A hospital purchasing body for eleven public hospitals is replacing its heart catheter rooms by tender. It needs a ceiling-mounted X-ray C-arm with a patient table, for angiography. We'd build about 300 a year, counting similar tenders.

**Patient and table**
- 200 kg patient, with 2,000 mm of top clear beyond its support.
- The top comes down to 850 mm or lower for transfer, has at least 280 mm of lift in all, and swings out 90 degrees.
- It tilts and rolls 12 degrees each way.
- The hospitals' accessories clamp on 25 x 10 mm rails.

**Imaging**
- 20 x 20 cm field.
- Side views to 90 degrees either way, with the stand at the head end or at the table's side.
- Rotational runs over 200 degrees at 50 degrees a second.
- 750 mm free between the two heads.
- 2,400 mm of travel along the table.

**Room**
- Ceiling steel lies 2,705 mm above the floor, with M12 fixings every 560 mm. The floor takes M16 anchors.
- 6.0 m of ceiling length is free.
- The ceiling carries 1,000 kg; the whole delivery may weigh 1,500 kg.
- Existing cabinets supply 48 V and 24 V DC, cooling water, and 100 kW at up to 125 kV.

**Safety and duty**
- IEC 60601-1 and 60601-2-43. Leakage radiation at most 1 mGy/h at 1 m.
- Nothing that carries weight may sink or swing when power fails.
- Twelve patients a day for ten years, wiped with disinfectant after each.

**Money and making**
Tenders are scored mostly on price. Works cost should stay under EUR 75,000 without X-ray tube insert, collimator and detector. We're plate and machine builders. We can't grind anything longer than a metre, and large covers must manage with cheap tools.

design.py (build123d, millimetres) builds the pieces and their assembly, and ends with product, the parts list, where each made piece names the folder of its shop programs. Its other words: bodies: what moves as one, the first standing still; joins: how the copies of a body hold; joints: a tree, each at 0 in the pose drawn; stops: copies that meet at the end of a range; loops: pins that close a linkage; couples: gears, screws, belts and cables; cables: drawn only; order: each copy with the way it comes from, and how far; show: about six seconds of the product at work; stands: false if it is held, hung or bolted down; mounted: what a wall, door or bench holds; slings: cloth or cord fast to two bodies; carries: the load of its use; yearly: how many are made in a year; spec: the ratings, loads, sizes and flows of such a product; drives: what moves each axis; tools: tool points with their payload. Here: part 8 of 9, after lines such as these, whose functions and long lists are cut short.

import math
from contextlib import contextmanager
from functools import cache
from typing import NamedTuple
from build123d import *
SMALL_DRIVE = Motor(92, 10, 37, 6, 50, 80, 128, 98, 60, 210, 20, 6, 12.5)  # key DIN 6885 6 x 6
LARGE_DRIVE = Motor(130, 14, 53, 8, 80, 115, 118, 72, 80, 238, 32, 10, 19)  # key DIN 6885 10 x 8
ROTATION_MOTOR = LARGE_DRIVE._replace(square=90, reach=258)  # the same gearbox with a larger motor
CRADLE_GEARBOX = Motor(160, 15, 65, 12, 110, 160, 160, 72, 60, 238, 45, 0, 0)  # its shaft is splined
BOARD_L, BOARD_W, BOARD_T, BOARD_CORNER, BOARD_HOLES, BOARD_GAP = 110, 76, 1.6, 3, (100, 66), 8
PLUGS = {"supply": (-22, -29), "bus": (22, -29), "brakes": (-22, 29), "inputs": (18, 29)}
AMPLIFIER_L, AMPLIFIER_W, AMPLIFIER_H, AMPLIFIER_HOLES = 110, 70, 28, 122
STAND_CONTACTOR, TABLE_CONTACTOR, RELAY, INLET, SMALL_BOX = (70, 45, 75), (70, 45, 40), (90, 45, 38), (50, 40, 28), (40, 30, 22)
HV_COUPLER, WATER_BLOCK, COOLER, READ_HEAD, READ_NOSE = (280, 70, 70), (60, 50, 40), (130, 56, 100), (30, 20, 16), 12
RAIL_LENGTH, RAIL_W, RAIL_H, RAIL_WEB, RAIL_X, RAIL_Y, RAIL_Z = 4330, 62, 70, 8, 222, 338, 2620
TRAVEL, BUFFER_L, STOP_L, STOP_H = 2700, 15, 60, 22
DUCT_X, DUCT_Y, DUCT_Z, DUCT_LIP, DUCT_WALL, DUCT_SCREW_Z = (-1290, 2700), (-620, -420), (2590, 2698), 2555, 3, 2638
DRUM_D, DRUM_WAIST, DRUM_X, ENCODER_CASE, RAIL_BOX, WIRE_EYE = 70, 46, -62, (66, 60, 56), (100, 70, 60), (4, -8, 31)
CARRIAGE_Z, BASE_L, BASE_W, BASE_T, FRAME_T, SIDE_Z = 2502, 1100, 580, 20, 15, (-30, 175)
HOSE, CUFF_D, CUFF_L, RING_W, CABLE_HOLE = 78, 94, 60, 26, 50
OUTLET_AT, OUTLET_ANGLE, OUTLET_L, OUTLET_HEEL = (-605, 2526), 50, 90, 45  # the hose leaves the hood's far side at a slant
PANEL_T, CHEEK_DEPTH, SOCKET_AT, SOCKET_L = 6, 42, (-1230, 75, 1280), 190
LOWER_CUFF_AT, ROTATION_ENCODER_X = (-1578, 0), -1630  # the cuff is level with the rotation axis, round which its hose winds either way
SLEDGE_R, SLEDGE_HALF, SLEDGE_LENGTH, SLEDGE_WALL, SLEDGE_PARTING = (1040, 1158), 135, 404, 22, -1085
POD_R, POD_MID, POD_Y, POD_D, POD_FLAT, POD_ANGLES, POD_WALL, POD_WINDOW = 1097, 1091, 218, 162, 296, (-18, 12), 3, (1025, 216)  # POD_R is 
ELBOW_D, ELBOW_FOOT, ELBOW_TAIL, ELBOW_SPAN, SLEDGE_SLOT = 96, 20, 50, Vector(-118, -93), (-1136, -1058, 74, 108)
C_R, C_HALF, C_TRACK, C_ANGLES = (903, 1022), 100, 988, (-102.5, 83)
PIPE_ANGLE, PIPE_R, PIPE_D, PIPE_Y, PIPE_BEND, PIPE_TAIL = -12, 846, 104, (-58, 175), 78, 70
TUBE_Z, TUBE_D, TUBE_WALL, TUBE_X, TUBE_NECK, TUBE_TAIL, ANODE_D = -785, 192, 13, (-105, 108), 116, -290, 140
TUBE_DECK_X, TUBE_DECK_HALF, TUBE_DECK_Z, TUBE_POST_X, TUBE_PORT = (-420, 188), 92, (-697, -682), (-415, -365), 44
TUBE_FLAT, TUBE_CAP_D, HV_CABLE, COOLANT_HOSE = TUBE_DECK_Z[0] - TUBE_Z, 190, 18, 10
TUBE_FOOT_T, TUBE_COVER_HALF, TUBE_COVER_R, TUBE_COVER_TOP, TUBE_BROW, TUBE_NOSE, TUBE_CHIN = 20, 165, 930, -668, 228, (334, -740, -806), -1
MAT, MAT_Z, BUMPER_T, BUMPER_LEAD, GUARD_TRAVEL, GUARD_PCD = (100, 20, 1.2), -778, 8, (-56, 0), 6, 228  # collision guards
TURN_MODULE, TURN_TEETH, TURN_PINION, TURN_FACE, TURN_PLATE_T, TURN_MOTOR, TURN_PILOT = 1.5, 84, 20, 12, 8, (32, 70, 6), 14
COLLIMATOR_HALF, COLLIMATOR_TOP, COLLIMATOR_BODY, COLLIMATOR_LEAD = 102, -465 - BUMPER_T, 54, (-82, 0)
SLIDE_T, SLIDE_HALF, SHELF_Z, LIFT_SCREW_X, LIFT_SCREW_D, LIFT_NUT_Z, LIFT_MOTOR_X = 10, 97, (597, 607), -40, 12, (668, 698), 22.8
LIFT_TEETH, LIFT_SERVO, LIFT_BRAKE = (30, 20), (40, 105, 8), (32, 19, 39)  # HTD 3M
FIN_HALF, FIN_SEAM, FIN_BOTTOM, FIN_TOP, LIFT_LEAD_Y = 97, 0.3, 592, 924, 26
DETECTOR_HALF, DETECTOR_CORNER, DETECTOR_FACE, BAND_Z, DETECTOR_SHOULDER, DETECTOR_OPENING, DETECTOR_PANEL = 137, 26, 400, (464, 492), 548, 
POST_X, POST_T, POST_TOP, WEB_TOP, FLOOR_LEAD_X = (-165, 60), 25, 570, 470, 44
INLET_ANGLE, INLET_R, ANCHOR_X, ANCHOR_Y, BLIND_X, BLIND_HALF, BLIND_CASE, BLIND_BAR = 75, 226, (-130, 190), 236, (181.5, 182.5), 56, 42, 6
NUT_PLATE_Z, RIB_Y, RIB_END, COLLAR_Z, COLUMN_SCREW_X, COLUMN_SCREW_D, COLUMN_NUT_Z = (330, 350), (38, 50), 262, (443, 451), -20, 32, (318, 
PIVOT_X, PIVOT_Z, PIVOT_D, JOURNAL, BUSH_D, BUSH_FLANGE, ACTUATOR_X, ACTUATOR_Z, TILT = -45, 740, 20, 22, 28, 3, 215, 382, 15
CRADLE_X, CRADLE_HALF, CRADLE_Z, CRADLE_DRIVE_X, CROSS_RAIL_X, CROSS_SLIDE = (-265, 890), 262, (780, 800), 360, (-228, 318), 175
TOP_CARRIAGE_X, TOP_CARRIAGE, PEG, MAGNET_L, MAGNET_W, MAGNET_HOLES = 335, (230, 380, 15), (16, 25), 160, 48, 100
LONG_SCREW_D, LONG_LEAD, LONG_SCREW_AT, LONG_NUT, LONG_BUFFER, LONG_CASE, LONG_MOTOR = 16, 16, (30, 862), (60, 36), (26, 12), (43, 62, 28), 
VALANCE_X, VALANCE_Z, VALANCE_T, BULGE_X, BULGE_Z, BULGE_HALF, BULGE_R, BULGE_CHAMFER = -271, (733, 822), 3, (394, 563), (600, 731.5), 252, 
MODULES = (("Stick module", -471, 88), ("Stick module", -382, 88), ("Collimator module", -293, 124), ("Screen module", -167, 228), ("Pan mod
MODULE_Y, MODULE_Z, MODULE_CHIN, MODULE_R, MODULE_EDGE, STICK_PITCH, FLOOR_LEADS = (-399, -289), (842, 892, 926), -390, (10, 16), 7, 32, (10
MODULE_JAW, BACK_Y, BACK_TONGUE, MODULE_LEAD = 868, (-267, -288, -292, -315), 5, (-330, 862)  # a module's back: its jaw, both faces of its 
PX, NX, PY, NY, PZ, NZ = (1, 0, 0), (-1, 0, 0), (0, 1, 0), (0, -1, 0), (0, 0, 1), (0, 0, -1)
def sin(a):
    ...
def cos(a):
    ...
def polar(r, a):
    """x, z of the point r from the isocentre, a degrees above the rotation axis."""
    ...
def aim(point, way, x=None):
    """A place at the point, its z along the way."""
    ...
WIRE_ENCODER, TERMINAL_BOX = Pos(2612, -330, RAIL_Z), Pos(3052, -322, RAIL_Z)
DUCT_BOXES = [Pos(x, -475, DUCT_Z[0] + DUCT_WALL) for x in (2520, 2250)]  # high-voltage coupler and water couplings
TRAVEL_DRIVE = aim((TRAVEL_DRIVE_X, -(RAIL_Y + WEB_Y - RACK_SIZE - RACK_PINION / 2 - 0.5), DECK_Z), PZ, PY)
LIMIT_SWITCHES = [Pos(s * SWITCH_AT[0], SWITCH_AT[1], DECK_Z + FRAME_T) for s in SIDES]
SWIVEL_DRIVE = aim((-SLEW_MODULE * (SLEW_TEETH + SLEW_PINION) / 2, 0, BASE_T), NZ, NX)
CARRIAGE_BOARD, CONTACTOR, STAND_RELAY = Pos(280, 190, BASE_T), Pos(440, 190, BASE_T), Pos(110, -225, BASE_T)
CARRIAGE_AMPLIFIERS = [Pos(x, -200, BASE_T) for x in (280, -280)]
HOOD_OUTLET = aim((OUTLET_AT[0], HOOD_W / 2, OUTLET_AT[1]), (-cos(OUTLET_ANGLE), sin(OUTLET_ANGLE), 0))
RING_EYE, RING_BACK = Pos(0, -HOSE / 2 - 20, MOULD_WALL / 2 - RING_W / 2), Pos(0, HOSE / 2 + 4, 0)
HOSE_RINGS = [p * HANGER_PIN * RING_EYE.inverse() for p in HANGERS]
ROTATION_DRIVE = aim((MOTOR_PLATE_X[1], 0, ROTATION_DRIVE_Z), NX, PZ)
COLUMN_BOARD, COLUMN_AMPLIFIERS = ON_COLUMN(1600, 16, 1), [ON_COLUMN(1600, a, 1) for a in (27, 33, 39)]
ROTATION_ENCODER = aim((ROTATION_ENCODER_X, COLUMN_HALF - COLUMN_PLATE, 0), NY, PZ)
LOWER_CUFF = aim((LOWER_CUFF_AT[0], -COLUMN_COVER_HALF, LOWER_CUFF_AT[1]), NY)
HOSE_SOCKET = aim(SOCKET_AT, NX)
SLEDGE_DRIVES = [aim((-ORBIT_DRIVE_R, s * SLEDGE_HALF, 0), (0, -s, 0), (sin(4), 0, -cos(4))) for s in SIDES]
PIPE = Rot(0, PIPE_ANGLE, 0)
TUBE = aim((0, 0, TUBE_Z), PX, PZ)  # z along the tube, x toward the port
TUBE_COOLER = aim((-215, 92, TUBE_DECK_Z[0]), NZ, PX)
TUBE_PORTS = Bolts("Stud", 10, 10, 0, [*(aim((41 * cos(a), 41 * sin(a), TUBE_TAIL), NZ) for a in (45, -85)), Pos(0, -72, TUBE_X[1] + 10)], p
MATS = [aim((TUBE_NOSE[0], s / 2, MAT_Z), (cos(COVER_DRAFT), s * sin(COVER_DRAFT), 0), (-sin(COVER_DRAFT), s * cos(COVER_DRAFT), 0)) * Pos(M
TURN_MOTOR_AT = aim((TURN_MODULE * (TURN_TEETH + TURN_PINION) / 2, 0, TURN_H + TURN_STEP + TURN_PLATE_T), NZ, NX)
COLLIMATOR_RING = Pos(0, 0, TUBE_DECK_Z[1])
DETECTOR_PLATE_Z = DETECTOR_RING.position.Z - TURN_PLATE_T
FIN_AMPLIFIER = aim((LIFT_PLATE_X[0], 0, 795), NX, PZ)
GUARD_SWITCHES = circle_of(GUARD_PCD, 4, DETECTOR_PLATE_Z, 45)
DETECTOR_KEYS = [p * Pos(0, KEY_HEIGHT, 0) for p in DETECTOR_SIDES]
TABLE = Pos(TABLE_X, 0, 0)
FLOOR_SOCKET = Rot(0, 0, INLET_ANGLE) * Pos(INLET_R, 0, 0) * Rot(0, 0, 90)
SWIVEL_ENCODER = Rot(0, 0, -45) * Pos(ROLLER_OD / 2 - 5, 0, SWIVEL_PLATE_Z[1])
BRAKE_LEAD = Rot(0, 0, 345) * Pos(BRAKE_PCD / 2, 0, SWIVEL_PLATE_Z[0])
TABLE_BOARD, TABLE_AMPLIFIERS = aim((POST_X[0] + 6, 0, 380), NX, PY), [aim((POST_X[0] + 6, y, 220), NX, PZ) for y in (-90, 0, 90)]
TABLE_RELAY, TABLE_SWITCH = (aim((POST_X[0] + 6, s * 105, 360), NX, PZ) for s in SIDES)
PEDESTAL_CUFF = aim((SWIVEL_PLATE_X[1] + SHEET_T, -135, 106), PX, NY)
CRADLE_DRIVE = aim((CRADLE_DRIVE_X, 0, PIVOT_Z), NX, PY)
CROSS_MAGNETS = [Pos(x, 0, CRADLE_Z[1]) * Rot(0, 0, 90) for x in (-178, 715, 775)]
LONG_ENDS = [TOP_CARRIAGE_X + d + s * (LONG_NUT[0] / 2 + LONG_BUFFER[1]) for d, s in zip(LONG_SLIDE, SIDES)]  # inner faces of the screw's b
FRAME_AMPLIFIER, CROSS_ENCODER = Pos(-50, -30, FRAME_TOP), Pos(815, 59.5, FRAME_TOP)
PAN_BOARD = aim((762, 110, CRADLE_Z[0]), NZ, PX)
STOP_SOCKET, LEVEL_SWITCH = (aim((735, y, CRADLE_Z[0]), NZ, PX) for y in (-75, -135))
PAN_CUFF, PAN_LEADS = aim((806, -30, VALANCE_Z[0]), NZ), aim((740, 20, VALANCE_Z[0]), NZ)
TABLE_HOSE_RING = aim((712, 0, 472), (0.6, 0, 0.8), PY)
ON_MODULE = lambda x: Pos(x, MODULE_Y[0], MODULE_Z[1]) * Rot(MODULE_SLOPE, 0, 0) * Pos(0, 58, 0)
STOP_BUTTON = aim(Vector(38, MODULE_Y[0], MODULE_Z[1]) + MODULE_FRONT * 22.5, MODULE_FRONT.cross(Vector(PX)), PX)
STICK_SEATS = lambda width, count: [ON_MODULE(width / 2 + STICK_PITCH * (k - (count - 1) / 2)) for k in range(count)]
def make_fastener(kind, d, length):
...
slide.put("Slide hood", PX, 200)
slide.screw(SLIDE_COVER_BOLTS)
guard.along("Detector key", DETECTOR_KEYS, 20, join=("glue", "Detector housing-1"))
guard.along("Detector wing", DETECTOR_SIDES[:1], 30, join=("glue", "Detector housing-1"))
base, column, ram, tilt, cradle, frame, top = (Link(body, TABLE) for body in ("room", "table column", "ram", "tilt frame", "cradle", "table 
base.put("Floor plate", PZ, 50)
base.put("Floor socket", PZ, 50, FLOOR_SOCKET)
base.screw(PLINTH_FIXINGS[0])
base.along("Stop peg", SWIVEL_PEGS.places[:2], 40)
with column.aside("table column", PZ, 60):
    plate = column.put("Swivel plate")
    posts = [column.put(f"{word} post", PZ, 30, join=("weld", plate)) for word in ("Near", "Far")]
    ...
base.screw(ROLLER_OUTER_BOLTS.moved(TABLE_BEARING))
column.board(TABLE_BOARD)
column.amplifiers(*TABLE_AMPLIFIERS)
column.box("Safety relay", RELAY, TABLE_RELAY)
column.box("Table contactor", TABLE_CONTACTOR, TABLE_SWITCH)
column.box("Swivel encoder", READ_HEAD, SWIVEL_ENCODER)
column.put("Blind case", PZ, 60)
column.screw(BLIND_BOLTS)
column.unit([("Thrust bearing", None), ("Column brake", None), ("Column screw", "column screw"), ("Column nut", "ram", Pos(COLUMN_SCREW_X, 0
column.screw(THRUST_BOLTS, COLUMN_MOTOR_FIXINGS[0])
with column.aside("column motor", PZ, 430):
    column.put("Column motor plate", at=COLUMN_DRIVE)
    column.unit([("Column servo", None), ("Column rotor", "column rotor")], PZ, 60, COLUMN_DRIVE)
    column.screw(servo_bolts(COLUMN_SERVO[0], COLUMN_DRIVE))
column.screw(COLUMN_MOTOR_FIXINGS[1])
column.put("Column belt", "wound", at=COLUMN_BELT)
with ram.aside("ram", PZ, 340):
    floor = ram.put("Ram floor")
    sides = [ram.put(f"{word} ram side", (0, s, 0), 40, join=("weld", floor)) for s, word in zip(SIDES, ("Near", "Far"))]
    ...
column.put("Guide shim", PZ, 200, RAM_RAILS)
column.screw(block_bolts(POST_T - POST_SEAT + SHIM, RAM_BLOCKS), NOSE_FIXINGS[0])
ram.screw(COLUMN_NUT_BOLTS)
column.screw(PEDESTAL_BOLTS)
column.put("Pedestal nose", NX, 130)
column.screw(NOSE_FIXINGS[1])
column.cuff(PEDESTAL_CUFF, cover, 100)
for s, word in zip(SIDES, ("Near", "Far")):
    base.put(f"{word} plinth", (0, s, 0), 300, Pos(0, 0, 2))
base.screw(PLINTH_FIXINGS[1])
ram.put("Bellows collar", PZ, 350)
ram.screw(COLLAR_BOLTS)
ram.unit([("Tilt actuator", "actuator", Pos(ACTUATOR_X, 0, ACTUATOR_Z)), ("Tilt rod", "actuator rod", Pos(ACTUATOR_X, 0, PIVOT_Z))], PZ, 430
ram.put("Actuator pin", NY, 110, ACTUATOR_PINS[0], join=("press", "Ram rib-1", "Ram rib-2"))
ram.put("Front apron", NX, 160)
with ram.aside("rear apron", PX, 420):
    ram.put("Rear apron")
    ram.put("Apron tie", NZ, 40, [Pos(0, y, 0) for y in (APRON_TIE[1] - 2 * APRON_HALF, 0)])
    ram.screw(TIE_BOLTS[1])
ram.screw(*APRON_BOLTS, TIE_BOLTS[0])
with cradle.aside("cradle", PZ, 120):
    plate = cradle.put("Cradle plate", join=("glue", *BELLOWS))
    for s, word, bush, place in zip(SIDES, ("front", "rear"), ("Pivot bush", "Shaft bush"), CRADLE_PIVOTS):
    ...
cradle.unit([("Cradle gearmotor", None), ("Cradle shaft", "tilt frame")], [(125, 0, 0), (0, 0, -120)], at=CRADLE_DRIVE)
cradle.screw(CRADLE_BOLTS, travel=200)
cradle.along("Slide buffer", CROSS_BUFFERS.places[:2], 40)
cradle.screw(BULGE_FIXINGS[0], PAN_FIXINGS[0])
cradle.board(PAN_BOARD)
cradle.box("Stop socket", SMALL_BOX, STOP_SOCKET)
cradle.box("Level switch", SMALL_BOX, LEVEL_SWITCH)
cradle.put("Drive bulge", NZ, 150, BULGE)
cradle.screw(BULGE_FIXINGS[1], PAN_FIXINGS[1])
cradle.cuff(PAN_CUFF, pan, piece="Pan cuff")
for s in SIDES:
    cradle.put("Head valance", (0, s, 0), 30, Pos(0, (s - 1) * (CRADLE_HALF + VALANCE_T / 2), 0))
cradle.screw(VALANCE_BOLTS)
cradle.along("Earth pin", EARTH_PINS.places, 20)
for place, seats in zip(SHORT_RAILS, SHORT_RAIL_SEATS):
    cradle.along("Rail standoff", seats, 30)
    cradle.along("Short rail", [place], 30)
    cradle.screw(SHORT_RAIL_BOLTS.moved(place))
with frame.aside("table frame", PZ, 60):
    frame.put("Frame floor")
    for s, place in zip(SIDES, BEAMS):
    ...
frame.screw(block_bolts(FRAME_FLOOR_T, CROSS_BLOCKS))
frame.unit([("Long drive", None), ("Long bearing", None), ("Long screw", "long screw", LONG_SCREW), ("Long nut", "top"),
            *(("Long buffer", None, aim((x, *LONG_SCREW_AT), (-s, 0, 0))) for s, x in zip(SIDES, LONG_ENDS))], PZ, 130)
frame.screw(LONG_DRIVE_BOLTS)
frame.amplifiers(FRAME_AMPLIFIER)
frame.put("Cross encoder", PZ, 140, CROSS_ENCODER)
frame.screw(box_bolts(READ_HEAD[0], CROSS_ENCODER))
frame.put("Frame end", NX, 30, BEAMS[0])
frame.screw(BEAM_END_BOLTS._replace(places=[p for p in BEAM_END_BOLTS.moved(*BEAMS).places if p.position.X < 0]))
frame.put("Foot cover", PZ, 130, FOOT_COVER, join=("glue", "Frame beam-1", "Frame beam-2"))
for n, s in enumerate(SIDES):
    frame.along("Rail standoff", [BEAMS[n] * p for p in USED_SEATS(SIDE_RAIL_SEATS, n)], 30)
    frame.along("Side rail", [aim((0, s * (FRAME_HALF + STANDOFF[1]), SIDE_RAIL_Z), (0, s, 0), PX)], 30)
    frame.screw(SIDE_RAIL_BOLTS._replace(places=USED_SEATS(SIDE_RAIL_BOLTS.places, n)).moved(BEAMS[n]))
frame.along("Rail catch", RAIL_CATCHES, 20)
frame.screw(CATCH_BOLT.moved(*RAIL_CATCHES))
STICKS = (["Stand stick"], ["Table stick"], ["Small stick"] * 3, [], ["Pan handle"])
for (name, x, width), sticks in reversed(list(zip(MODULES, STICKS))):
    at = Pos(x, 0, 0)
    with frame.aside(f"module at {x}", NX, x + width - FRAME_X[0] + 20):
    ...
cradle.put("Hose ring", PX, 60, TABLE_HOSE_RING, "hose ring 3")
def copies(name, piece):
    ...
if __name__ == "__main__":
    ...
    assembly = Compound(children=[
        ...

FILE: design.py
        *copies("Cap screw M6x16", make_fastener(*FASTENERS["Cap screw M6x16"])),  # Cap screw M6x16
        *copies("Cap screw M6x20", make_fastener(*FASTENERS["Cap screw M6x20"])),  # Cap screw M6x20
        *copies("Cap screw M6x25", make_fastener(*FASTENERS["Cap screw M6x25"])),  # Cap screw M6x25
        *copies("Cap screw M6x30", make_fastener(*FASTENERS["Cap screw M6x30"])),  # Cap screw M6x30
        *copies("Cap screw M6x55", make_fastener(*FASTENERS["Cap screw M6x55"])),  # Cap screw M6x55
        *copies("Cap screw M8x12", make_fastener(*FASTENERS["Cap screw M8x12"])),  # Cap screw M8x12
        *copies("Cap screw M8x16", make_fastener(*FASTENERS["Cap screw M8x16"])),  # Cap screw M8x16
        *copies("Cap screw M8x20", make_fastener(*FASTENERS["Cap screw M8x20"])),  # Cap screw M8x20
        *copies("Cap screw M8x25", make_fastener(*FASTENERS["Cap screw M8x25"])),  # Cap screw M8x25
        *copies("Cap screw M8x30", make_fastener(*FASTENERS["Cap screw M8x30"])),  # Cap screw M8x30
        *copies("Cap screw M8x35", make_fastener(*FASTENERS["Cap screw M8x35"])),  # Cap screw M8x35
        *copies("Cap screw M8x40", make_fastener(*FASTENERS["Cap screw M8x40"])),  # Cap screw M8x40
        *copies("Cap screw M8x45", make_fastener(*FASTENERS["Cap screw M8x45"])),  # Cap screw M8x45
        *copies("Cap screw M8x60", make_fastener(*FASTENERS["Cap screw M8x60"])),  # Cap screw M8x60
        *copies("Countersunk screw M4x20", make_fastener(*FASTENERS["Countersunk screw M4x20"])),  # Countersunk screw M4x20
        *copies("Countersunk screw M6x20", make_fastener(*FASTENERS["Countersunk screw M6x20"])),  # Countersunk screw M6x20
        *copies("Countersunk screw M6x25", make_fastener(*FASTENERS["Countersunk screw M6x25"])),  # Countersunk screw M6x25
        *copies("Countersunk screw M6x30", make_fastener(*FASTENERS["Countersunk screw M6x30"])),  # Countersunk screw M6x30
        *copies("Countersunk screw M6x45", make_fastener(*FASTENERS["Countersunk screw M6x45"])),  # Countersunk screw M6x45
        *copies("Forming screw M3x10", make_fastener(*FASTENERS["Forming screw M3x10"])),  # Forming screw M3x10
        *copies("Forming screw M3x5", make_fastener(*FASTENERS["Forming screw M3x5"])),  # Forming screw M3x5
        *copies("Set screw M6x10", make_fastener(*FASTENERS["Set screw M6x10"])),  # Set screw M6x10
        *copies("Set screw M6x6", make_fastener(*FASTENERS["Set screw M6x6"])),  # Set screw M6x6
        *copies("Set screw M6x8", make_fastener(*FASTENERS["Set screw M6x8"])),  # Set screw M6x8
        *copies("Set screw M8x16", make_fastener(*FASTENERS["Set screw M8x16"])),  # Set screw M8x16
        *copies("Spacer 10 long M4", make_fastener(*FASTENERS["Spacer 10 long M4"])),  # Spacer 10 long M4
        *copies("Spacer 121 long M5", make_fastener(*FASTENERS["Spacer 121 long M5"])),  # Spacer 121 long M5
        *copies("Spacer 158 long M5", make_fastener(*FASTENERS["Spacer 158 long M5"])),  # Spacer 158 long M5
        *copies("Spacer 176 long M5", make_fastener(*FASTENERS["Spacer 176 long M5"])),  # Spacer 176 long M5
        *copies("Spacer 22 long M5", make_fastener(*FASTENERS["Spacer 22 long M5"])),  # Spacer 22 long M5
        *copies("Spacer 37 long M5", make_fastener(*FASTENERS["Spacer 37 long M5"])),  # Spacer 37 long M5
        *copies("Spacer 43 long M5", make_fastener(*FASTENERS["Spacer 43 long M5"])),  # Spacer 43 long M5
        *copies("Spacer 45 long M5", make_fastener(*FASTENERS["Spacer 45 long M5"])),  # Spacer 45 long M5
        *copies("Spacer 53 long M6", make_fastener(*FASTENERS["Spacer 53 long M6"])),  # Spacer 53 long M6
        *copies("Spacer 61 long M5", make_fastener(*FASTENERS["Spacer 61 long M5"])),  # Spacer 61 long M5
        *copies("Spacer 66 long M5", make_fastener(*FASTENERS["Spacer 66 long M5"])),  # Spacer 66 long M5
        *copies("Spacer 75 long M6", make_fastener(*FASTENERS["Spacer 75 long M6"])),  # Spacer 75 long M6
        *copies("Spacer 8 long M3", make_fastener(*FASTENERS["Spacer 8 long M3"])),  # Spacer 8 long M3
        *copies("Spacer 82 long M5", make_fastener(*FASTENERS["Spacer 82 long M5"])),  # Spacer 82 long M5
        *copies("Spacer 93 long M5", make_fastener(*FASTENERS["Spacer 93 long M5"])),  # Spacer 93 long M5
    ])


def joint(name, kind, on, moves, link, at, axis, span=None, **more):
    return {"name": name, "type": kind, "on": on, "moves": moves, "at": link.point(*at), "axis": link.way(axis), **({"range": list(span)} if span else {}), **more}


def spindle(name, on, link, place):
    """The hinge of a pinion, pulley or screw that turns about z of its place."""
    return joint(name, "hinge", on, name, link, tuple(place.position), tuple(Plane(place).z_dir))


def swings(name, on, link, place):
    """A ring that is captive on its hose, and rocks with it about x of the place."""
    return joint(name, "hinge", on, name, link, tuple(place.position), tuple(Plane(place).x_dir), slack=True)


def follows(name, drive, ratio, between, **more):
    return {"follows": name, "drive": drive, "ratio": ratio, "between": between, **more}


def drive(name, by, rated, peak, speed, brake=True):
    return {"joint": name, "by": [f"{n}-1" if "-" not in n else n for n in by], "rated": rated, "peak": peak, "speed": speed, "brake": brake}


ORIGIN, PIVOT = (0, 0, 0), (PIVOT_X, 0, PIVOT_Z)
PARKED = {"travel": -1100}  # the stand leaves the table's way; in use the controller, which reads every axis of both, keeps the two apart
TRAVEL_RANGE = (RAIL_X - TRAVEL / 2, RAIL_X + TRAVEL / 2)
class Line(NamedTuple):
    """A line of the stand's bundle: its angle round the core, its distance from it, and its place where the bundle lies flat or passes the far motor."""
    d: float
    finish: str
    lane: float
    row: float
    pod: tuple = (0, 0)
    out: float = 16


BLACK, YELLOW, ORANGE, BLUE, VIOLET, HOSE_GREY = "black rubber", "#e0c020 rubber", "#e07818 rubber", "#2858b0 rubber", "#7a4a9a rubber", "#9a9a9a rubber"
HIGH_VOLTAGE, ANODE_LEAD, DETECTOR_LEAD = Line(HV_CABLE, "grey rubber", None, 0, (-52, 0)), Line(8, BLACK, 90, -34, (49, 27)), Line(9, BLUE, 135, 14, (-52, 20))
COOLANT = Line(COOLANT_HOSE, BLUE, 0, -14, (52, 2)), Line(COOLANT_HOSE, "#b02828 rubber", 45, -25, (52, 15))
BUS, COLLIMATOR_BUS, MOTOR_LEADS = Line(10, VIOLET, 180, 24, (-52, -20)), Line(6, VIOLET, 225, 33, (-47, 34)), (Line(9, ORANGE, 270, -20), Line(9, ORANGE, 315, 20))
POWER = Line(9, "#b02828 rubber", 270, 34), Line(9, BLACK, 315, 44)
GUARD_LOOPS = Line(4, YELLOW, 205, -7, (-46, 44), 19), Line(4, YELLOW, 247, 7, (46, 38), 19)
C_LANE, COLUMN_LANE, CABLE_GAP_Z = 968, 1572, 2608


def leg(link, *points):
    return [(link.body, Vector(link.point(*p))) for p in points]


def spot(place, x=0, y=0, z=0):
    return tuple((place * Pos(x, y, z)).position)


def round_arc(r, a, y=0):
    return polar(r, a)[0], y, polar(r, a)[1]


def headings(route):
    """Each point's direction is that of the circle through it and its neighbours."""
    steps = [q[1] - p[1] for p, q in zip(route, route[1:])]
    return [(a.normalized() * b.length + b.normalized() * a.length).normalized() for a, b in zip([steps[0], *steps], [*steps, steps[-1]])]


def in_lane(route, line, link, square):
    """The way of one line in a round bundle; 'square' stays square to the way."""
    if line.lane is None:
        return route
    sides = [way.cross(Vector(link.way(square))).normalized() for way in headings(route)]
    return [(body, p + (u * cos(line.lane) + way.cross(u) * sin(line.lane)) * line.out) for (body, p), way, u in zip(route, headings(route), sides)]


def cable(d, finish, *legs):
    route = [p for part in legs for p in part]
    return {"d": d, "finish": finish, "through": [[body, [round(v, 1) for v in p], [round(v, 3) for v in way]] for (body, p), way in zip(route, headings(route))]}


on_board = lambda place, plug, d, *out: [spot(place, PLUGS[plug][0], PLUGS[plug][1] + math.copysign(n, PLUGS[plug][1]), BOARD_GAP + BOARD_T + d / 2) for n in (0, 16, *out)]
on_side = lambda place, x, s: [spot(place, x, s * (AMPLIFIER_W / 2 + n), 14) for n in (0, 8)]
on_end = lambda place, y, s: [spot(place, s * (AMPLIFIER_L / 2 + n), y, 17) for n in (0, 10)]
on_motor = lambda place, size: [spot(place, size.reach + n, 0, -size.axis) for n in (15, 0)]
on_magnet = lambda place, s, x=0: [spot(place, -x, s * (MAGNET_W / 2 + n), 20) for n in (0, 25)]
on_box = lambda place, size, x, s: [spot(place, x, s * (size[1] / 2 + n), size[2] / 2) for n in (0, 10)]
on_box_end = lambda place, size, y, s: [spot(place, s * (size[0] / 2 + n), y, 0.65 * size[2]) for n in (0, 14)]
under_switch = lambda k: [spot(GUARD_SWITCHES[k], z=z) for z in (-46, -36)]
ELBOW_END = pod_port(-1) * Pos(ELBOW_SPAN)
ELBOW_TURN = [spot(pod_port(-1) * Pos(ELBOW_SPAN * (1 + cos(a)) / 2), z=ELBOW_FOOT + ELBOW_SPAN.length / 2 * sin(a)) for a in (0, 45, 90, 135, 180)] + [spot(pod_port(-1), z=-4)]
PIPE_END = PIPE * aim((-PIPE_R, PIPE_Y[1] + PIPE_BEND, -PIPE_BEND - PIPE_TAIL), NZ)
WIRE_NOZZLE = spot(WIRE_ENCODER, DRUM_X - 95, -16, WIRE_EYE[2])
in_carriage, in_arm, in_holder = Link("carriage"), Link("arm"), Link("holder")

# Length, and what the worst end of the range needs with bends of two diameters or more: upper 3150 for 3100, lower 1940 for 1900, the C's 1980 for 1890, the table's 1280 for 1180
UPPER_HOSE = (leg(in_carriage, spot(HOOD_OUTLET, z=40), spot(HOOD_OUTLET, z=OUTLET_L), spot(HOSE_RINGS[0], z=-50), spot(HOSE_RINGS[0]), (-1000, 455, 2482), (-1120, 230, 2406))
              + leg(Link("hose boom"), (-1295, 170, 2365), (-1490, 500, 2386), spot(HOSE_RINGS[1]), (-1525, 900, 2438))
              + leg(in_arm, (-1520, 1285, 2498), (-1265, 1470, 2505), (-1000, 1240, 2464)) + leg(arm, spot(HOSE_SOCKET), spot(HOSE_SOCKET, z=-55)))
LOWER_HOSE = (leg(arm, spot(LOWER_CUFF, z=5), spot(LOWER_CUFF, z=CUFF_L)) + leg(in_arm, (-1355, 845, 1070), (-1405, 610, 850))
              + leg(in_holder, (-1395, 445, 765), (-1345, 225, 775), (-1245, 120, 915), (-1130, 215, 1130)) + leg(Link("sledge"), (-1085, 550, 1275)) + leg(sledge, spot(ELBOW_END, z=-50), spot(ELBOW_END, z=-5)))
C_HOSE = (leg(sledge, spot(pod_port(1), z=5), spot(pod_port(1), z=CUFF_L), round_arc(980, -39, 230), round_arc(890, -52, 235), round_arc(720, -55, 290))
          + leg(c_arm, round_arc(690, -66, 405), round_arc(915, -54, 480), round_arc(1040, -40, 340), spot(PIPE_END), spot(PIPE_END, z=-40)))

TABLE_HOSE = (leg(column, spot(PEDESTAL_CUFF, z=5), spot(PEDESTAL_CUFF, z=CUFF_L), (360, -195, 92), (440, -340, 90), (530, -420, 175), (585, -310, 310))
              + leg(cradle, (668, -35, 398), spot(TABLE_HOSE_RING), (782, -16, 562), spot(PAN_CUFF, z=CUFF_L), spot(PAN_CUFF, z=5)))


def line_start(line):
    """The high-voltage cable and the water hoses have their own couplings in the duct; the rest start at the terminal box."""
    u, z, y = line.row, CABLE_GAP_Z, DUCT_Y[0] + 48 - line.row
    if line == HIGH_VOLTAGE:
        return [*(spot(DUCT_BOXES[0], -HV_COUPLER[0] / 2 - n, 0, 52) for n in (0, 30)), (2220, -520, z + 48), (2080, y, z + 30), (1900, y, z), (1850, y, z)]
    if line in COOLANT:
        return [*(spot(DUCT_BOXES[1], -WATER_BLOCK[0] / 2 - n, -2 * u - 39, 22) for n in (0, 25)), (2080, y + 25, z + 4), (1900, y, z), (1850, y, z)]
    return [spot(TERMINAL_BOX, u, -35, 30), spot(TERMINAL_BOX, u, -60, 30), (2930 + u / 2, -520 - u, 2640), (DUCT_X[1], y + max(u - 30, 0), z + 4 + max(u - 30, 0)), *((x, y + max(u - 30, 0), z + max(u - 30, 0)) for x in (2600, 2550))]


def from_box(line):
    """Along the duct, round its rolling loop and under the rail into the carriage."""
    u, z, (y0, y1) = min(line.row, 30), CABLE_GAP_Z, (DUCT_Y[0] + 48, DUCT_Y[1] - 40)
    up = max(line.row - 30, 0)
    return (leg(room, *line_start(line), (RAIL_X, y0 - u, z + up), (-470, y0 - u, z + up), (-540, y0 - u, z + up), (-596 - u, (y0 + y1) / 2, z + up))
            + leg(in_carriage, (-540, y1 + u, z + up), (-470, y1 + u, z + up), (-200, y1 + u, z + up), (-110, y1 + u, z), (-line.row, -360, z), (-line.row, -285, z)))


def to_column(line):
    """Through the carriage's rib, the upper hose and its socket."""
    x, y, z = SOCKET_AT
    return (leg(in_carriage, (-400, 190 + line.row, 2560), (-530, 190 + line.row, 2560)) + in_lane(leg(in_carriage, (-590, 235, 2545), (-585, 310, 2530), spot(HOOD_OUTLET)) + UPPER_HOSE[1:-1], line, room, PZ)
            + in_lane(leg(arm, (x + 120, y, z), (-1050, 62, z - 10), (-1010, 15, 1222)), line, arm, (1, 0, 3)))


def from_column(line):
    """Past the rotation drive, through the lower hose and the elbow into the near pod."""
    x, z = LOWER_CUFF_AT
    return (in_lane(leg(arm, round_arc(COLUMN_LANE, 13, -90), (x + 4, -92, 150), (x, -88, z + 70), (x, -104, z + 12), spot(LOWER_CUFF)), line, arm, PX) + in_lane(LOWER_HOSE[1:-1], line, room, (0.8, -0.2, -0.6))
            + in_lane(leg(sledge, *ELBOW_TURN), line, sledge, (93, 118, 0)))


def through_sledge(line):
    z = sum(SLEDGE_SLOT[2:]) / 2
    return leg(sledge, (-POD_R + 34 + line.row / 4, -232 + 0.8 * line.row, z + 62), *((-POD_R + line.row, y, h) for y, h in ((-199, z), (-SLEDGE_HALF, z), (SLEDGE_HALF, z))))


def to_c(line, s):
    """Past the far motor, through the third hose and the pipe, and down (-1) or up the hollow C to its port."""
    (dr, dy), port, bend = line.pod, (-55, 72)[s > 0], PIPE_BEND * sin(45)
    pipe = leg(c_arm, *(spot(PIPE, -PIPE_R, y, z) for y, z in ((PIPE_Y[1] + PIPE_BEND, -PIPE_BEND), (PIPE_Y[1] + bend, bend - PIPE_BEND), (PIPE_Y[1], 0))))
    turn = leg(c_arm, *(round_arc(r, PIPE_ANGLE, y) for r, y in ((PIPE_R, 70), (PIPE_R + 18, 16), (C_R[0] + 4, 0))))
    inside = [(C_R[0] + 4, PIPE_ANGLE), (C_LANE - 14, PIPE_ANGLE + 1.3 * s), *((C_LANE, a) for a in range(PIPE_ANGLE + 5 * s, port - 4 * s, 11 * s)), (C_LANE - 14, port - 1.3 * s), (C_R[0] + 4, port), (C_R[0] - 20, port)]
    return (through_sledge(line) + leg(sledge, (-POD_R + (line.row - dr) / 2, 185 + dy / 3, 78), *(round_arc(POD_R + dr, a, POD_Y + dy) for a in (0.5, -5, -11)))
            + in_lane(leg(sledge, round_arc(POD_R, POD_ANGLES[0] + 2.5, POD_Y)) + C_HOSE[1:-1], line, holder, PY) + in_lane(pipe, line, c_arm, PX) + in_lane(turn, line, c_arm, PZ)[:2]
            + in_lane(leg(c_arm, *(round_arc(*p) for p in inside)), line, c_arm, PY))


def trunk(line, s, *end, start=None):
    """From the duct, or from a start in the carriage, to a head of the C."""
    down = in_lane(leg(arm, *(round_arc(COLUMN_LANE, a, y) for a, y in ((46, -45), (39, -86), (30, -90), (21, -90)))), line, arm, PY)
    return cable(line.d, line.finish, start or from_box(line), leg(in_carriage, (-60 - line.row, -20, 2595), (-190, 160 + line.row, 2570)), to_column(line), down, from_column(line), to_c(line, s), *end)


def to_amplifier(line, x):
    """From the contactor to the rotation's amplifier, the first on the column."""
    u = line.row - BUS.row
    return cable(line.d, line.finish, leg(carriage, spot(CONTACTOR, -35, u / 2, 55 + u / 2), spot(CONTACTOR, -65, u / 2, 55 + u / 2), (0, 205 + u, 68)), to_column(line),
                 leg(arm, round_arc(1590, 46, 20 - u), round_arc(1600 - u / 2, 44, 100), round_arc(1612 - u / 2, 43.2, 138), round_arc(1660, 41.6, 142), *on_side(COLUMN_AMPLIFIERS[2], x, -1)[::-1]))


def across_column(start, a, r):
    """From a board on the column's far side through the cable way at 21 degrees."""
    return leg(arm, *start, *([round_arc(r, a, 142)] if a else []), round_arc(1610, 21 + math.copysign(1.1, (a or 0) - 21), 138), round_arc(1600, 21, 105), round_arc(1590, 20, 10))


def at_port(k):
    return [spot(TUBE * TUBE_PORTS.places[k], z=z) for z in (34, 18)]


def turn_loop():
    """A rolling loop between the tube deck and the collimator's plate, with slack for the whole turn."""
    at = lambda r, a: (-r * cos(a), r * sin(a), TUBE_DECK_Z[1] + 3.5)
    return leg(c_arm, (-64, -53, -681), *(at(102, a) for a in (-24, -4, 16, 34)), at(88, 43)) + leg(collimator, *(at(73, a) for a in (74, 52, 28)), at(76, 12))


def coil(link, x, y, r, z0, z1, start, turn):
    """Slack for a joint, wound about an upright."""
    steps = turn // 60
    return leg(link, *((x + r * cos(start + 60 * k), y + r * sin(start + 60 * k), z0 + (z1 - z0) * k / steps) for k in range(steps + 1)))


def table_line(start, lane, *end):
    """From the column's electrics through the table's hose into the foot pan."""
    return leg(column, *start, (-100, -66 + lane / 20, 100), (100, -125 + lane / 20, 102)) + in_lane(TABLE_HOSE, BUS._replace(lane=lane), base, PY) + leg(cradle, *end)


def to_frame(n, *start):
    """From the foot pan through the cradle plate, with a loop for the cross slide."""
    return (leg(cradle, *start, (660, 50 - n, 768), (620, 90 - n, 812), (560, 190 + n, 815), (480, 205 + n, 816), (420, 165 + n, 822))
            + leg(frame, (370, 125 + n, 829), (CROSS_RAIL_X[1], 116 + n, 829), (225, 95 + n, 827)))


def module_leads():
    """From each stick to the hub behind the touch screen."""
    hub = Pos(MODULES[3][1], 0, 0) * ON_MODULE(MODULES[3][2] / 2)
    for (name, x, width), sticks in zip(MODULES, STICKS):
        s = 1 if x > MODULES[3][1] else -1
        for seat in STICK_SEATS(width, len(sticks)):
            wall, tail = x + width * (s < 0), Pos(x, 0, 0) * seat
            yield cable(3, BLACK, leg(frame, spot(tail, z=-22), spot(tail, -s * 3, z=-36), *((wall + s * d, *MODULE_LEAD) for d in (8, -8)),
                                      *((MODULES[3][1] + MODULES[3][2] * (s > 0) - s * d, *MODULE_LEAD) for d in (20,)), spot(hub, s * 50, z=-30), spot(hub, s * 48, z=-16)))


def from_stop_button(n):
    """From a stop button's contacts into the next module."""
    tail, wall = Pos(MODULES[n][1], 0, 0) * STOP_BUTTON, MODULES[n + 1][1]
    return [spot(tail, z=-22), spot(tail, z=-40), *((wall + d, *MODULE_LEAD) for d in (-14, 8))]


def tableside_lead(module, x, sag, *end):
    """Hangs from a control module, round the hose and up into the foot pan: one is the stop buttons' lead, the other the hub's."""
    x += MODULES[module][1]
    hub, y, z = Pos(MODULES[3][1], 0, 0) * ON_MODULE(MODULES[3][2] / 2), MODULE_LEAD[0] - 30, MODULE_Z[0]
    inside = [spot(hub, 40, -20, -16), (x, y + 1, z + 22)] if module == 3 else [*from_stop_button(1), (x - 22, y + 8, z + 26), (x, y, z + 8)]
    n = 4 * (2 * module - 5)
    return cable(8, "white rubber", leg(frame, *inside, (x, y, z - 8), *sag), leg(cradle, (150, -310, 640 + n), (262, -285, 564 + n), (420, -215, 477 + n), (580, -170, 418 + n), (700, -105, 404 + n), (745, 30, 425 + n),
                                                                                (745 + n, 75, 560), spot(PAN_LEADS, n, 0, 40), spot(PAN_LEADS, n, 0, -8), *end))


# Supplies come from the system cabinet, which is left out, to the terminal box (stand) and the floor socket (table); each feed is fused there:
#   48 V for the stand, 80 A, 140 A peak (its motors take 77 A together): two 16 mm2 cores to the contactor and on to the column, 1.6 V lost; 4 mm2 between amplifiers
#   48 V for the table, 40 A, 80 A peak (lift 18 A; tilt, cradle and long slide 10 A each, two at a time): 6 mm2 through its own contactor
#   24 V, 10 A for each: amplifiers' logic, encoders, detector, oil pump and node boards; a board fuses its logic (1 A), its brakes (3 A) and its onward bus (4 A) apart
#   125 kV, 1 A: from the generator through the coupler in the duct to the tube's plug; three-phase 200 Hz: anode stator
#   cooling water, 2.4 l/min at 1 bar, carries 2.5 kW from the tube's cooler, whose pump drives the oil round the insert
# The stop circuit is wired, has two channels, and passes no processor:
#   both stop buttons, in series, out and back on their own four cores > stop socket > safety relay 2 in the pedestal
#   relay 2 drops the table's contactor and SAFE_A and SAFE_B, and opens the stop link: floor socket > cabinet > terminal box > safety relay 1 in the carriage
#   relay 1 also takes the travel limit switches and the yellow guard loops (detector shell; collimator bumper and tube mats), and drops the stand's contactor, SAFE_A and SAFE_B
#   SAFE_A and SAFE_B are every amplifier's safe torque off; SAFE_A also feeds all brakes and the two turn motors, so all brakes shut with it
#   after a touch, a held key on the reset input lets the stand creep back
# The violet bus carries 24 V, CAN, earth, SAFE_A and SAFE_B, and between amplifiers 48 V; an orange lead carries a motor's phases, brake and encoder.
# Earth reaches each frame through the base of an amplifier, and the tube housing through the high-voltage cable's screen.
# One board serves all four nodes; the carriage's brake plug and the foot pan's input plug stay empty.
# The amplifiers' plugs, and the grommets, ties and drag chain of the cables, are not drawn
#   travel, swivel: amplifiers 1, 2 in the carriage        relay 1's state: node board 1
#   rotation, orbit, sledge: amplifiers 5, 4, 3 on the column        rotation encoder, collimator, its turn motor and the oil pump: node board 2
#   detector lift, its screw's brake and encoder, detector turn: amplifier 6 behind the lift        wire encoder, detector: terminal box
#   tilt, cradle, table lift with its screw's brake and encoder: amplifiers 7, 8, 9 on the table column        swivel brake and encoder: node board 3
#   long slide, cross encoder: amplifier 10 in the frame        magnet brakes (2.1 A), sticks and screen: node board 4 in the foot pan
#   a lift's amplifier shuts the screw's brake when screw and motor disagree; the level switch lies in the cross brakes' lead, so a cradled top can't be released sideways
CABLES = [
    *(cable(HOSE, HOSE_GREY, hose) for hose in (UPPER_HOSE, LOWER_HOSE, C_HOSE, TABLE_HOSE)),
    *(cable(5, "grey rubber", leg(cradle, start), leg(Link("hose ring 3", TABLE), spot(TABLE_HOSE_RING * RING_BACK))) for start in ((552, 0, 640), (660, 0, VALANCE_Z[0]))),
    cable(1.2, "steel", leg(room, WIRE_NOZZLE), leg(in_carriage, (BASE_L / 2, *WIRE_NOZZLE[1:]))),
    cable(5, VIOLET, leg(room, spot(WIRE_ENCODER, ENCODER_CASE[0] / 2, -10, 30), spot(TERMINAL_BOX, -50, -3, 30))),
    trunk(HIGH_VOLTAGE, -1, leg(c_arm, (-465, -35, -712), (-390, -85, -724), (-250, -128, -768), (-60, -140, TUBE_Z), (60, -140, TUBE_Z), (122, -122, TUBE_Z), *(spot(TUBE, 0, y, TUBE_X[1] + 32.5) for y in (84, 70)))),
    *(trunk(line, -1, leg(c_arm, (-470, 31 - n / 4, -712), (-400, 72, -718 - n / 2), *(spot(TUBE_COOLER, -COOLER[0] / 2 - d, 0, 30 + n) for d in (40, 0)))) for line, n in zip(COOLANT, (0, 24))),
    trunk(ANODE_LEAD, -1, leg(c_arm, (-470, -28, -712), (-400, -56, -728), (-350, -46, -748), *at_port(0))),
    cable(COOLANT_HOSE, BLACK, leg(c_arm, *(spot(TUBE_COOLER, -COOLER[0] / 2 - d, -10, 85) for d in (0, 30)), (-345, 72, -782), *at_port(1))),
    cable(COOLANT_HOSE, BLACK, leg(c_arm, *(spot(TUBE_COOLER, COOLER[0] / 2 + d, -20, 80) for d in (0, 20)), (0, 125, TUBE_Z), (135, 128, TUBE_Z), (164, 104, TUBE_Z), *at_port(2))),
    # Guard loops
    trunk(GUARD_LOOPS[0], -1, leg(c_arm, (-470, -32, -704), (-390, -68, -712), (-200, -112, -722), (150, -128, -740), (250, -112, -765), *(spot(MATS[0], z=z) for z in (-20, 0))),
          start=leg(carriage, *on_box(STAND_RELAY, RELAY, -30, 1), (40, -110, 70))),
    cable(4, YELLOW, leg(c_arm, *(spot(MATS[0], z=z) for z in (0, -15)), (TUBE_NOSE[0] - 40, 0, MAT_Z), *(spot(MATS[1], z=z) for z in (-15, 0)))),
    cable(4, YELLOW, leg(c_arm, (-200, -112, -722), (-130, -88, -716), (-88, -72, -715), (-60, -58, -695)), turn_loop(), leg(collimator, (-81, 3, -671), (*COLLIMATOR_LEAD, -657), (-78, 0, -590), (-60, 0, -516), (*BUMPER_LEAD, COLLIMATOR_TOP - 12), (*BUMPER_LEAD, COLLIMATOR_TOP))),
    trunk(GUARD_LOOPS[1], 1, leg(c_arm, (-235, -22, 745), (-150, -LIFT_LEAD_Y, 678), (-92, -LIFT_LEAD_Y, 677.5)),
          leg(slide, (-50, -LIFT_LEAD_Y, 683), (-20, -48, 740), (-22, -54, 835), (-17, -28, 868), (-8, -6, 828), (-8, -7, 700), (-8, -7, 600)), leg(detector, (-4, -2, 560), (40, 40, 520), *under_switch(0)),
          start=leg(carriage, *on_box(STAND_RELAY, RELAY, -18, 1), (48, -110, 70))),
    *(cable(4, YELLOW, leg(detector, *under_switch(k)[::-1], *(spot(Rot(0, 0, 90 * k + a), 100, 0, DETECTOR_PLATE_Z - 56) for a in (57, 90, 123)), *under_switch(k + 1))) for k in range(3)),
    *(cable(3, BLACK, leg(guard, *(spot(key, z=z) for z in (0, -10))), leg(detector, spot(key, 0, -10, -28), spot(Rot(0, 0, 90 * k), 98, 0, DETECTOR_PANEL[2]))) for k, key in enumerate(DETECTOR_KEYS)),
    trunk(DETECTOR_LEAD, 1, leg(c_arm, (-235, -15, 750), (-150, -LIFT_LEAD_Y, 685), (-92, -LIFT_LEAD_Y, 683)),
          leg(slide, (-50, -LIFT_LEAD_Y, 690), (-26, -45, 740), (-28, -50, 835), (-22, -24, 862), (-14, 0, 828), (-11, 0, 700), (-11, 0, 600)), leg(detector, (-8, 6, DETECTOR_PANEL[2]))),
    # Carriage
    *(cable(line.d, line.finish, from_box(line), leg(carriage, (120, -60 - n, 85), (400 + n, 70, 62), spot(CONTACTOR, 12 + n, -50, 40), spot(CONTACTOR, 12 + n, -22.5, 40))) for line, n in zip(POWER, (0, 12))),
    cable(BUS.d, VIOLET, from_box(BUS), leg(carriage, (-5, -235, 75), *on_box_end(STAND_RELAY, RELAY, 0, -1)[::-1])),
    cable(BUS.d, VIOLET, leg(carriage, *on_box(STAND_RELAY, RELAY, 30, 1), (200, -90, 62), (370, 90, 50), *on_box(CONTACTOR, STAND_CONTACTOR, -8, -1)[::-1])),  # with the coil's pair
    cable(BUS.d, VIOLET, leg(carriage, spot(CONTACTOR, -15, -22.5, 20), spot(CONTACTOR, -15, -50, 20), (340, -20, 40), *on_side(CARRIAGE_AMPLIFIERS[0], 0, 1)[::-1])),
    cable(BUS.d, VIOLET, leg(carriage, *on_side(CARRIAGE_AMPLIFIERS[0], -35, 1), (190, -115, 44), (0, -115, 48), (-190, -115, 44), *on_side(CARRIAGE_AMPLIFIERS[1], 35, 1)[::-1])),
    cable(6, VIOLET, leg(carriage, spot(CONTACTOR, -35, 0, 25), spot(CONTACTOR, -55, -5, 25), (345, 120, 38), (275, 118, 34), *on_board(CARRIAGE_BOARD, "supply", 6)[::-1])),
    cable(6, VIOLET, leg(carriage, *on_board(CARRIAGE_BOARD, "bus", 6), (305, 110, 48), (322, -20, 44), *on_side(CARRIAGE_AMPLIFIERS[0], -17, 1)[::-1])),
    cable(4, BLACK, leg(carriage, *on_board(CARRIAGE_BOARD, "inputs", 4), (240, 258, 40), (190, 200, 50), (180, -100, 52), *on_box(STAND_RELAY, RELAY, 15, 1)[::-1])),
    cable(9, ORANGE, leg(carriage, *on_side(CARRIAGE_AMPLIFIERS[0], 35, 1), (350, -80, 22), (430, -10, -12), (560, -5, -14), *on_motor(TRAVEL_DRIVE, SMALL_DRIVE))),
    cable(9, ORANGE, leg(carriage, *on_side(CARRIAGE_AMPLIFIERS[1], -35, 1), (-370, -120, 55), (-470, -100, 85), *(spot(SWIVEL_DRIVE, LARGE_DRIVE.reach - 11, y, -LARGE_DRIVE.axis) for y in (-55, -34)))),
    cable(5, BLACK, leg(carriage, *on_box(STAND_RELAY, RELAY, 4, 1), (170, -60, 100), (400, 120, 120), (510, 180, 128), (605, 196, 127), *(spot(LIMIT_SWITCHES[1], 0, y, 16) for y in (-35, -15)))),
    cable(5, BLACK, leg(carriage, *on_box(STAND_RELAY, RELAY, -6, 1), (60, -40, 110), (-300, 170, 120), (-510, 190, 128), (-605, 196, 127), *(spot(LIMIT_SWITCHES[0], 0, y, 16) for y in (-35, -15)))),
    *(to_amplifier(line, x) for line, x in zip((BUS, *POWER), (30, 18, 6))),
    # Column and C
    *(cable(BUS.d, VIOLET, leg(arm, *on_side(upper, -40, 1), round_arc(1534, a, 140), *on_side(lower, 40, 1)[::-1])) for lower, upper, a in zip(COLUMN_AMPLIFIERS, COLUMN_AMPLIFIERS[1:], (30, 36))),
    cable(6, VIOLET, leg(arm, *on_side(COLUMN_AMPLIFIERS[0], -40, 1), round_arc(1534, 24, 140), round_arc(1534, 16, 140), *on_board(COLUMN_BOARD, "brakes", 6)[::-1])),
    cable(6, VIOLET, leg(arm, *on_side(COLUMN_AMPLIFIERS[0], 20, -1), round_arc(1668, 26.5, 144), round_arc(1672, 21, 142), round_arc(1666, 16.2, 138), *on_board(COLUMN_BOARD, "supply", 6)[::-1])),

    cable(5, BLACK, leg(arm, *on_board(COLUMN_BOARD, "inputs", 5), round_arc(1540, 15.5, 136), round_arc(1535, 12, 138), round_arc(1580, 4, 142), (LOWER_CUFF_AT[0], 139, 32), (LOWER_CUFF_AT[0], 115, 5), *(spot(ROTATION_ENCODER, 0, y, 28) for y in (-32, -15)))),
    cable(11, ORANGE, across_column([*on_side(COLUMN_AMPLIFIERS[2], -30, -1), round_arc(1674, 35, 142), round_arc(1674, 29, 142)], 24, 1668)[:-1], leg(arm, (-1510, 45, 560), (-1545, 8, 470), *on_motor(ROTATION_DRIVE, ROTATION_MOTOR))),
    cable(9, ORANGE, across_column([*on_side(COLUMN_AMPLIFIERS[1], -30, -1), round_arc(1664, 29, 146)], 24, 1658), from_column(MOTOR_LEADS[0]),
          leg(sledge, *(round_arc(POD_R + dr, a, -POD_Y - 22) for dr, a in ((30, 7), (52, 0), (50, -9), (30, -14)))), leg(sledge, *on_motor(SLEDGE_DRIVES[0], SMALL_DRIVE))),
    cable(9, ORANGE, across_column(on_side(COLUMN_AMPLIFIERS[0], -10, -1), 24, 1652), from_column(MOTOR_LEADS[1]), through_sledge(MOTOR_LEADS[1]),
          leg(sledge, (-POD_R + 35, 175, 72), *(round_arc(POD_R + dr, a, y) for dr, a, y in ((-50, 0.5, 182), (-46, -8, 182), (-25, -14, 215)))), leg(sledge, *on_motor(SLEDGE_DRIVES[1], SMALL_DRIVE))),
    cable(BUS.d, VIOLET, across_column(on_side(COLUMN_AMPLIFIERS[0], -45, -1), 23.4, 1646), from_column(BUS), to_c(BUS, 1), leg(c_arm, (-215, 45, 805), (-140, 75, 815), *on_side(FIN_AMPLIFIER, 20, 1)[::-1])),
    cable(6, VIOLET, across_column(on_board(COLUMN_BOARD, "bus", 6), 18.6, 1655), from_column(COLLIMATOR_BUS), to_c(COLLIMATOR_BUS, -1),
          leg(c_arm, (-470, 20, -702), (-440, 50, -706), (-395, 84, -709), *(spot(TUBE_COOLER, -COOLER[0] / 2 - d, -4, 14) for d in (40, 0)))),  # the pump's terminals pass the bus on
    cable(6, VIOLET, leg(c_arm, *(spot(TUBE_COOLER, -COOLER[0] / 2 - d, 16, 14) for d in (0, 15)), (-322, 45, -708), (-325, -25, -708), (-280, -68, -709), (-200, -80, -716), (-88, -72, -715), (-60, -58, -695)), turn_loop(), leg(collimator, (-81, 3, -671), (*COLLIMATOR_LEAD, -657), (-76, 0, -625), (-COLLIMATOR_BODY, 0, -610))),
    cable(4, VIOLET, leg(collimator, (COLLIMATOR_BODY, 0, -560), (68, 0, -561), (78, 0, -574), spot(COLLIMATOR_RING * TURN_MOTOR_AT, z=-TURN_MOTOR[1]))),
    *(cable(d, finish, leg(c_arm, *on_side(FIN_AMPLIFIER, x, 1), (-122, 62, 735), (-128, LIFT_LEAD_Y + 8, 695 + dz), (-92, LIFT_LEAD_Y, 683 + dz)), leg(slide, (-50, LIFT_LEAD_Y, 690 + dz), (-34, 46, 745), (-36, 52, 825), (-18, 60, 848 + dz), (-3, 56, 815), *end))
      for d, finish, x, dz, end in ((7, ORANGE, -20, 3, [(LIFT_MOTOR_X - 8, 44, 776), (LIFT_MOTOR_X, 18, 768)]), (4, BLACK, -30, 0, [(-10, 62, 740), (-24, 52, 650), (LIFT_SCREW_X, 34, 638), (LIFT_SCREW_X, LIFT_BRAKE[0] / 2, 638)]),
                                    (5, VIOLET, -40, -4, [(30, 60, 745), (70, 40, 670), (78, 14, 660)]))),
    # Table
    cable(14, VIOLET, leg(base, *(spot(FLOOR_SOCKET, 0, y, 10) for y in (INLET[1] / 2, 80, INLET_R - 85))), coil(base, 0, 0, 46, 11, 24, 120, 180),
          leg(column, (41, -12, 34), (FLOOR_LEAD_X, -1, 50), (FLOOR_LEAD_X, 0, 66), (FLOOR_LEAD_X + 2, 6, 86), (FLOOR_LEAD_X, 42, 98), (0, 76, 98), (-145, 100, 105), (-178, 135, 150), (-180, 146, 320), *on_box(TABLE_SWITCH, TABLE_CONTACTOR, 0, 1)[::-1])),
    cable(12, VIOLET, leg(column, on_box_end(TABLE_SWITCH, TABLE_CONTACTOR, 5, -1)[0], on_end(TABLE_AMPLIFIERS[2], 20, 1)[0])),
    *(cable(12, VIOLET, leg(column, *on_end(a, 20, 1), spot(a, 88, 45, 17), *on_end(b, -20, 1)[::-1])) for a, b in zip(TABLE_AMPLIFIERS, TABLE_AMPLIFIERS[1:])),
    cable(8, VIOLET, leg(column, *on_box_end(TABLE_RELAY, RELAY, 10, 1), (-186, -60, 478), (-186, 70, 478), *on_box_end(TABLE_SWITCH, TABLE_CONTACTOR, 8, 1)[::-1])),  # 24 V, stop link, coil, SAFE_A and SAFE_B
    cable(6, VIOLET, leg(column, *on_box_end(TABLE_SWITCH, TABLE_CONTACTOR, -10, 1), (-178, 70, 445), (-174, 10, 456), *on_board(TABLE_BOARD, "supply", 6)[::-1])),
    cable(5, YELLOW, table_line([*on_box(TABLE_RELAY, RELAY, 0, -1), (-172, -140, 300), (-170, -136, 170), (-156, -96, 112)], 270, (785, -55, 762), *on_box(STOP_SOCKET, SMALL_BOX, 10, -1)[::-1])),
    cable(5, BLACK, leg(column, *on_end(TABLE_AMPLIFIERS[2], -15, -1), (-145, 70, 106), (-100, 30, 98), (COLUMN_SCREW_X - 48, 0, 98))),
    cable(4, VIOLET, leg(column, *on_board(TABLE_BOARD, "inputs", 4), (-186, 45, 300), (-184, 45, 150), (-150, -30, 92), (-60, -78, 90), (30, -100, 84), *on_box(SWIVEL_ENCODER, READ_HEAD, 0, -1)[::-1])),
    cable(5, VIOLET, leg(column, *on_board(TABLE_BOARD, "inputs", 5), *on_end(TABLE_AMPLIFIERS[1], 0, 1)[::-1])),
    cable(9, ORANGE, leg(column, *on_end(TABLE_AMPLIFIERS[2], 15, -1), (-145, 100, 106), (-100, 98, 96), (50, 95, 90), (115, 172, 100), (135, 184, 170), (130, 185, 265), (123, 173, 300), (123, 155, 305))),
    cable(9, ORANGE, leg(column, *on_end(TABLE_AMPLIFIERS[0], -15, -1), (-145, -104, 106), (-100, -104, 96), (70, -104, 115), (100, -140, 150)), coil(column, 128, -115, 36, 180, 470, 270, 780), leg(ram, (140, -100, 540), (145, -40, 650), (195, 55, 660)),
          leg(Link("actuator", TABLE), *((ACTUATOR_X, 72, ACTUATOR_Z + z) for z in (238, 218)))),
    cable(9, ORANGE, table_line([*on_end(TABLE_AMPLIFIERS[1], -15, -1), (-145, -30, 106)], 0, (778, -30, 756), (690, -20, 756), (545, 150, 752), *(spot(CRADLE_DRIVE, CRADLE_GEARBOX.reach - 11, 0, -CRADLE_GEARBOX.axis - n) for n in (50, 24)))),
    cable(8, VIOLET, table_line([*on_board(TABLE_BOARD, "bus", 8), (-180, -70, 456), (-184, -135, 440), (-186, -152, 380), (-182, -146, 170), (-158, -108, 116)], 180, (835, 10, 756), (845, 140, 762), (775, 192, 766), *on_board(PAN_BOARD, "supply", 8)[::-1])),
    cable(5, BLACK, leg(column, *on_board(TABLE_BOARD, "brakes", 5), (-180, -45, 325), (-180, -45, 300), (-178, -45, 150), (-150, -48, 96), (-60, -66, 92), (70, -66, 90), (120, -44, 86), spot(BRAKE_LEAD, z=20), spot(BRAKE_LEAD))),
    cable(BUS.d, VIOLET, table_line([*on_end(TABLE_AMPLIFIERS[1], 10, -1), (-145, -10, 106)], 90, (780, -15, 768)), to_frame(20, (700, 0, 768)), leg(frame, (150, 30, 824), (110, -10, 842), (60, -30, 862), *on_end(FRAME_AMPLIFIER, 0, 1)[::-1])),
    cable(9, ORANGE, leg(frame, *on_end(FRAME_AMPLIFIER, 0, -1), (LONG_ENDS[0] + LONG_MOTOR[1], -30, 864))),
    cable(4, VIOLET, leg(frame, *on_end(FRAME_AMPLIFIER, 25, 1), (60, 20, 851), *((x, 59.5, 851) for x in (110, 140, 670, 700)), *on_box_end(CROSS_ENCODER, READ_HEAD, 0, -1)[::-1])),
    cable(5, BLACK, leg(cradle, *on_board(PAN_BOARD, "brakes", 5), (695, 20, 764), (690, -110, 766), *on_box_end(LEVEL_SWITCH, SMALL_BOX, -8, -1)[::-1])),
    cable(5, BLACK, to_frame(0, *on_box_end(LEVEL_SWITCH, SMALL_BOX, 8, -1), (670, -100, 768)), leg(frame, (0, 60, 824), *on_magnet(CROSS_MAGNETS[0], -1)[::-1])),
    cable(5, BLACK, leg(frame, *on_magnet(CROSS_MAGNETS[0], -1, 40), (0, -105, 824), (CROSS_RAIL_X[1], -112, 829), (600, -60, 826), *on_magnet(CROSS_MAGNETS[1], 1)[::-1])),
    cable(5, BLACK, leg(frame, on_magnet(CROSS_MAGNETS[1], -1)[0], on_magnet(CROSS_MAGNETS[2], 1)[0])),
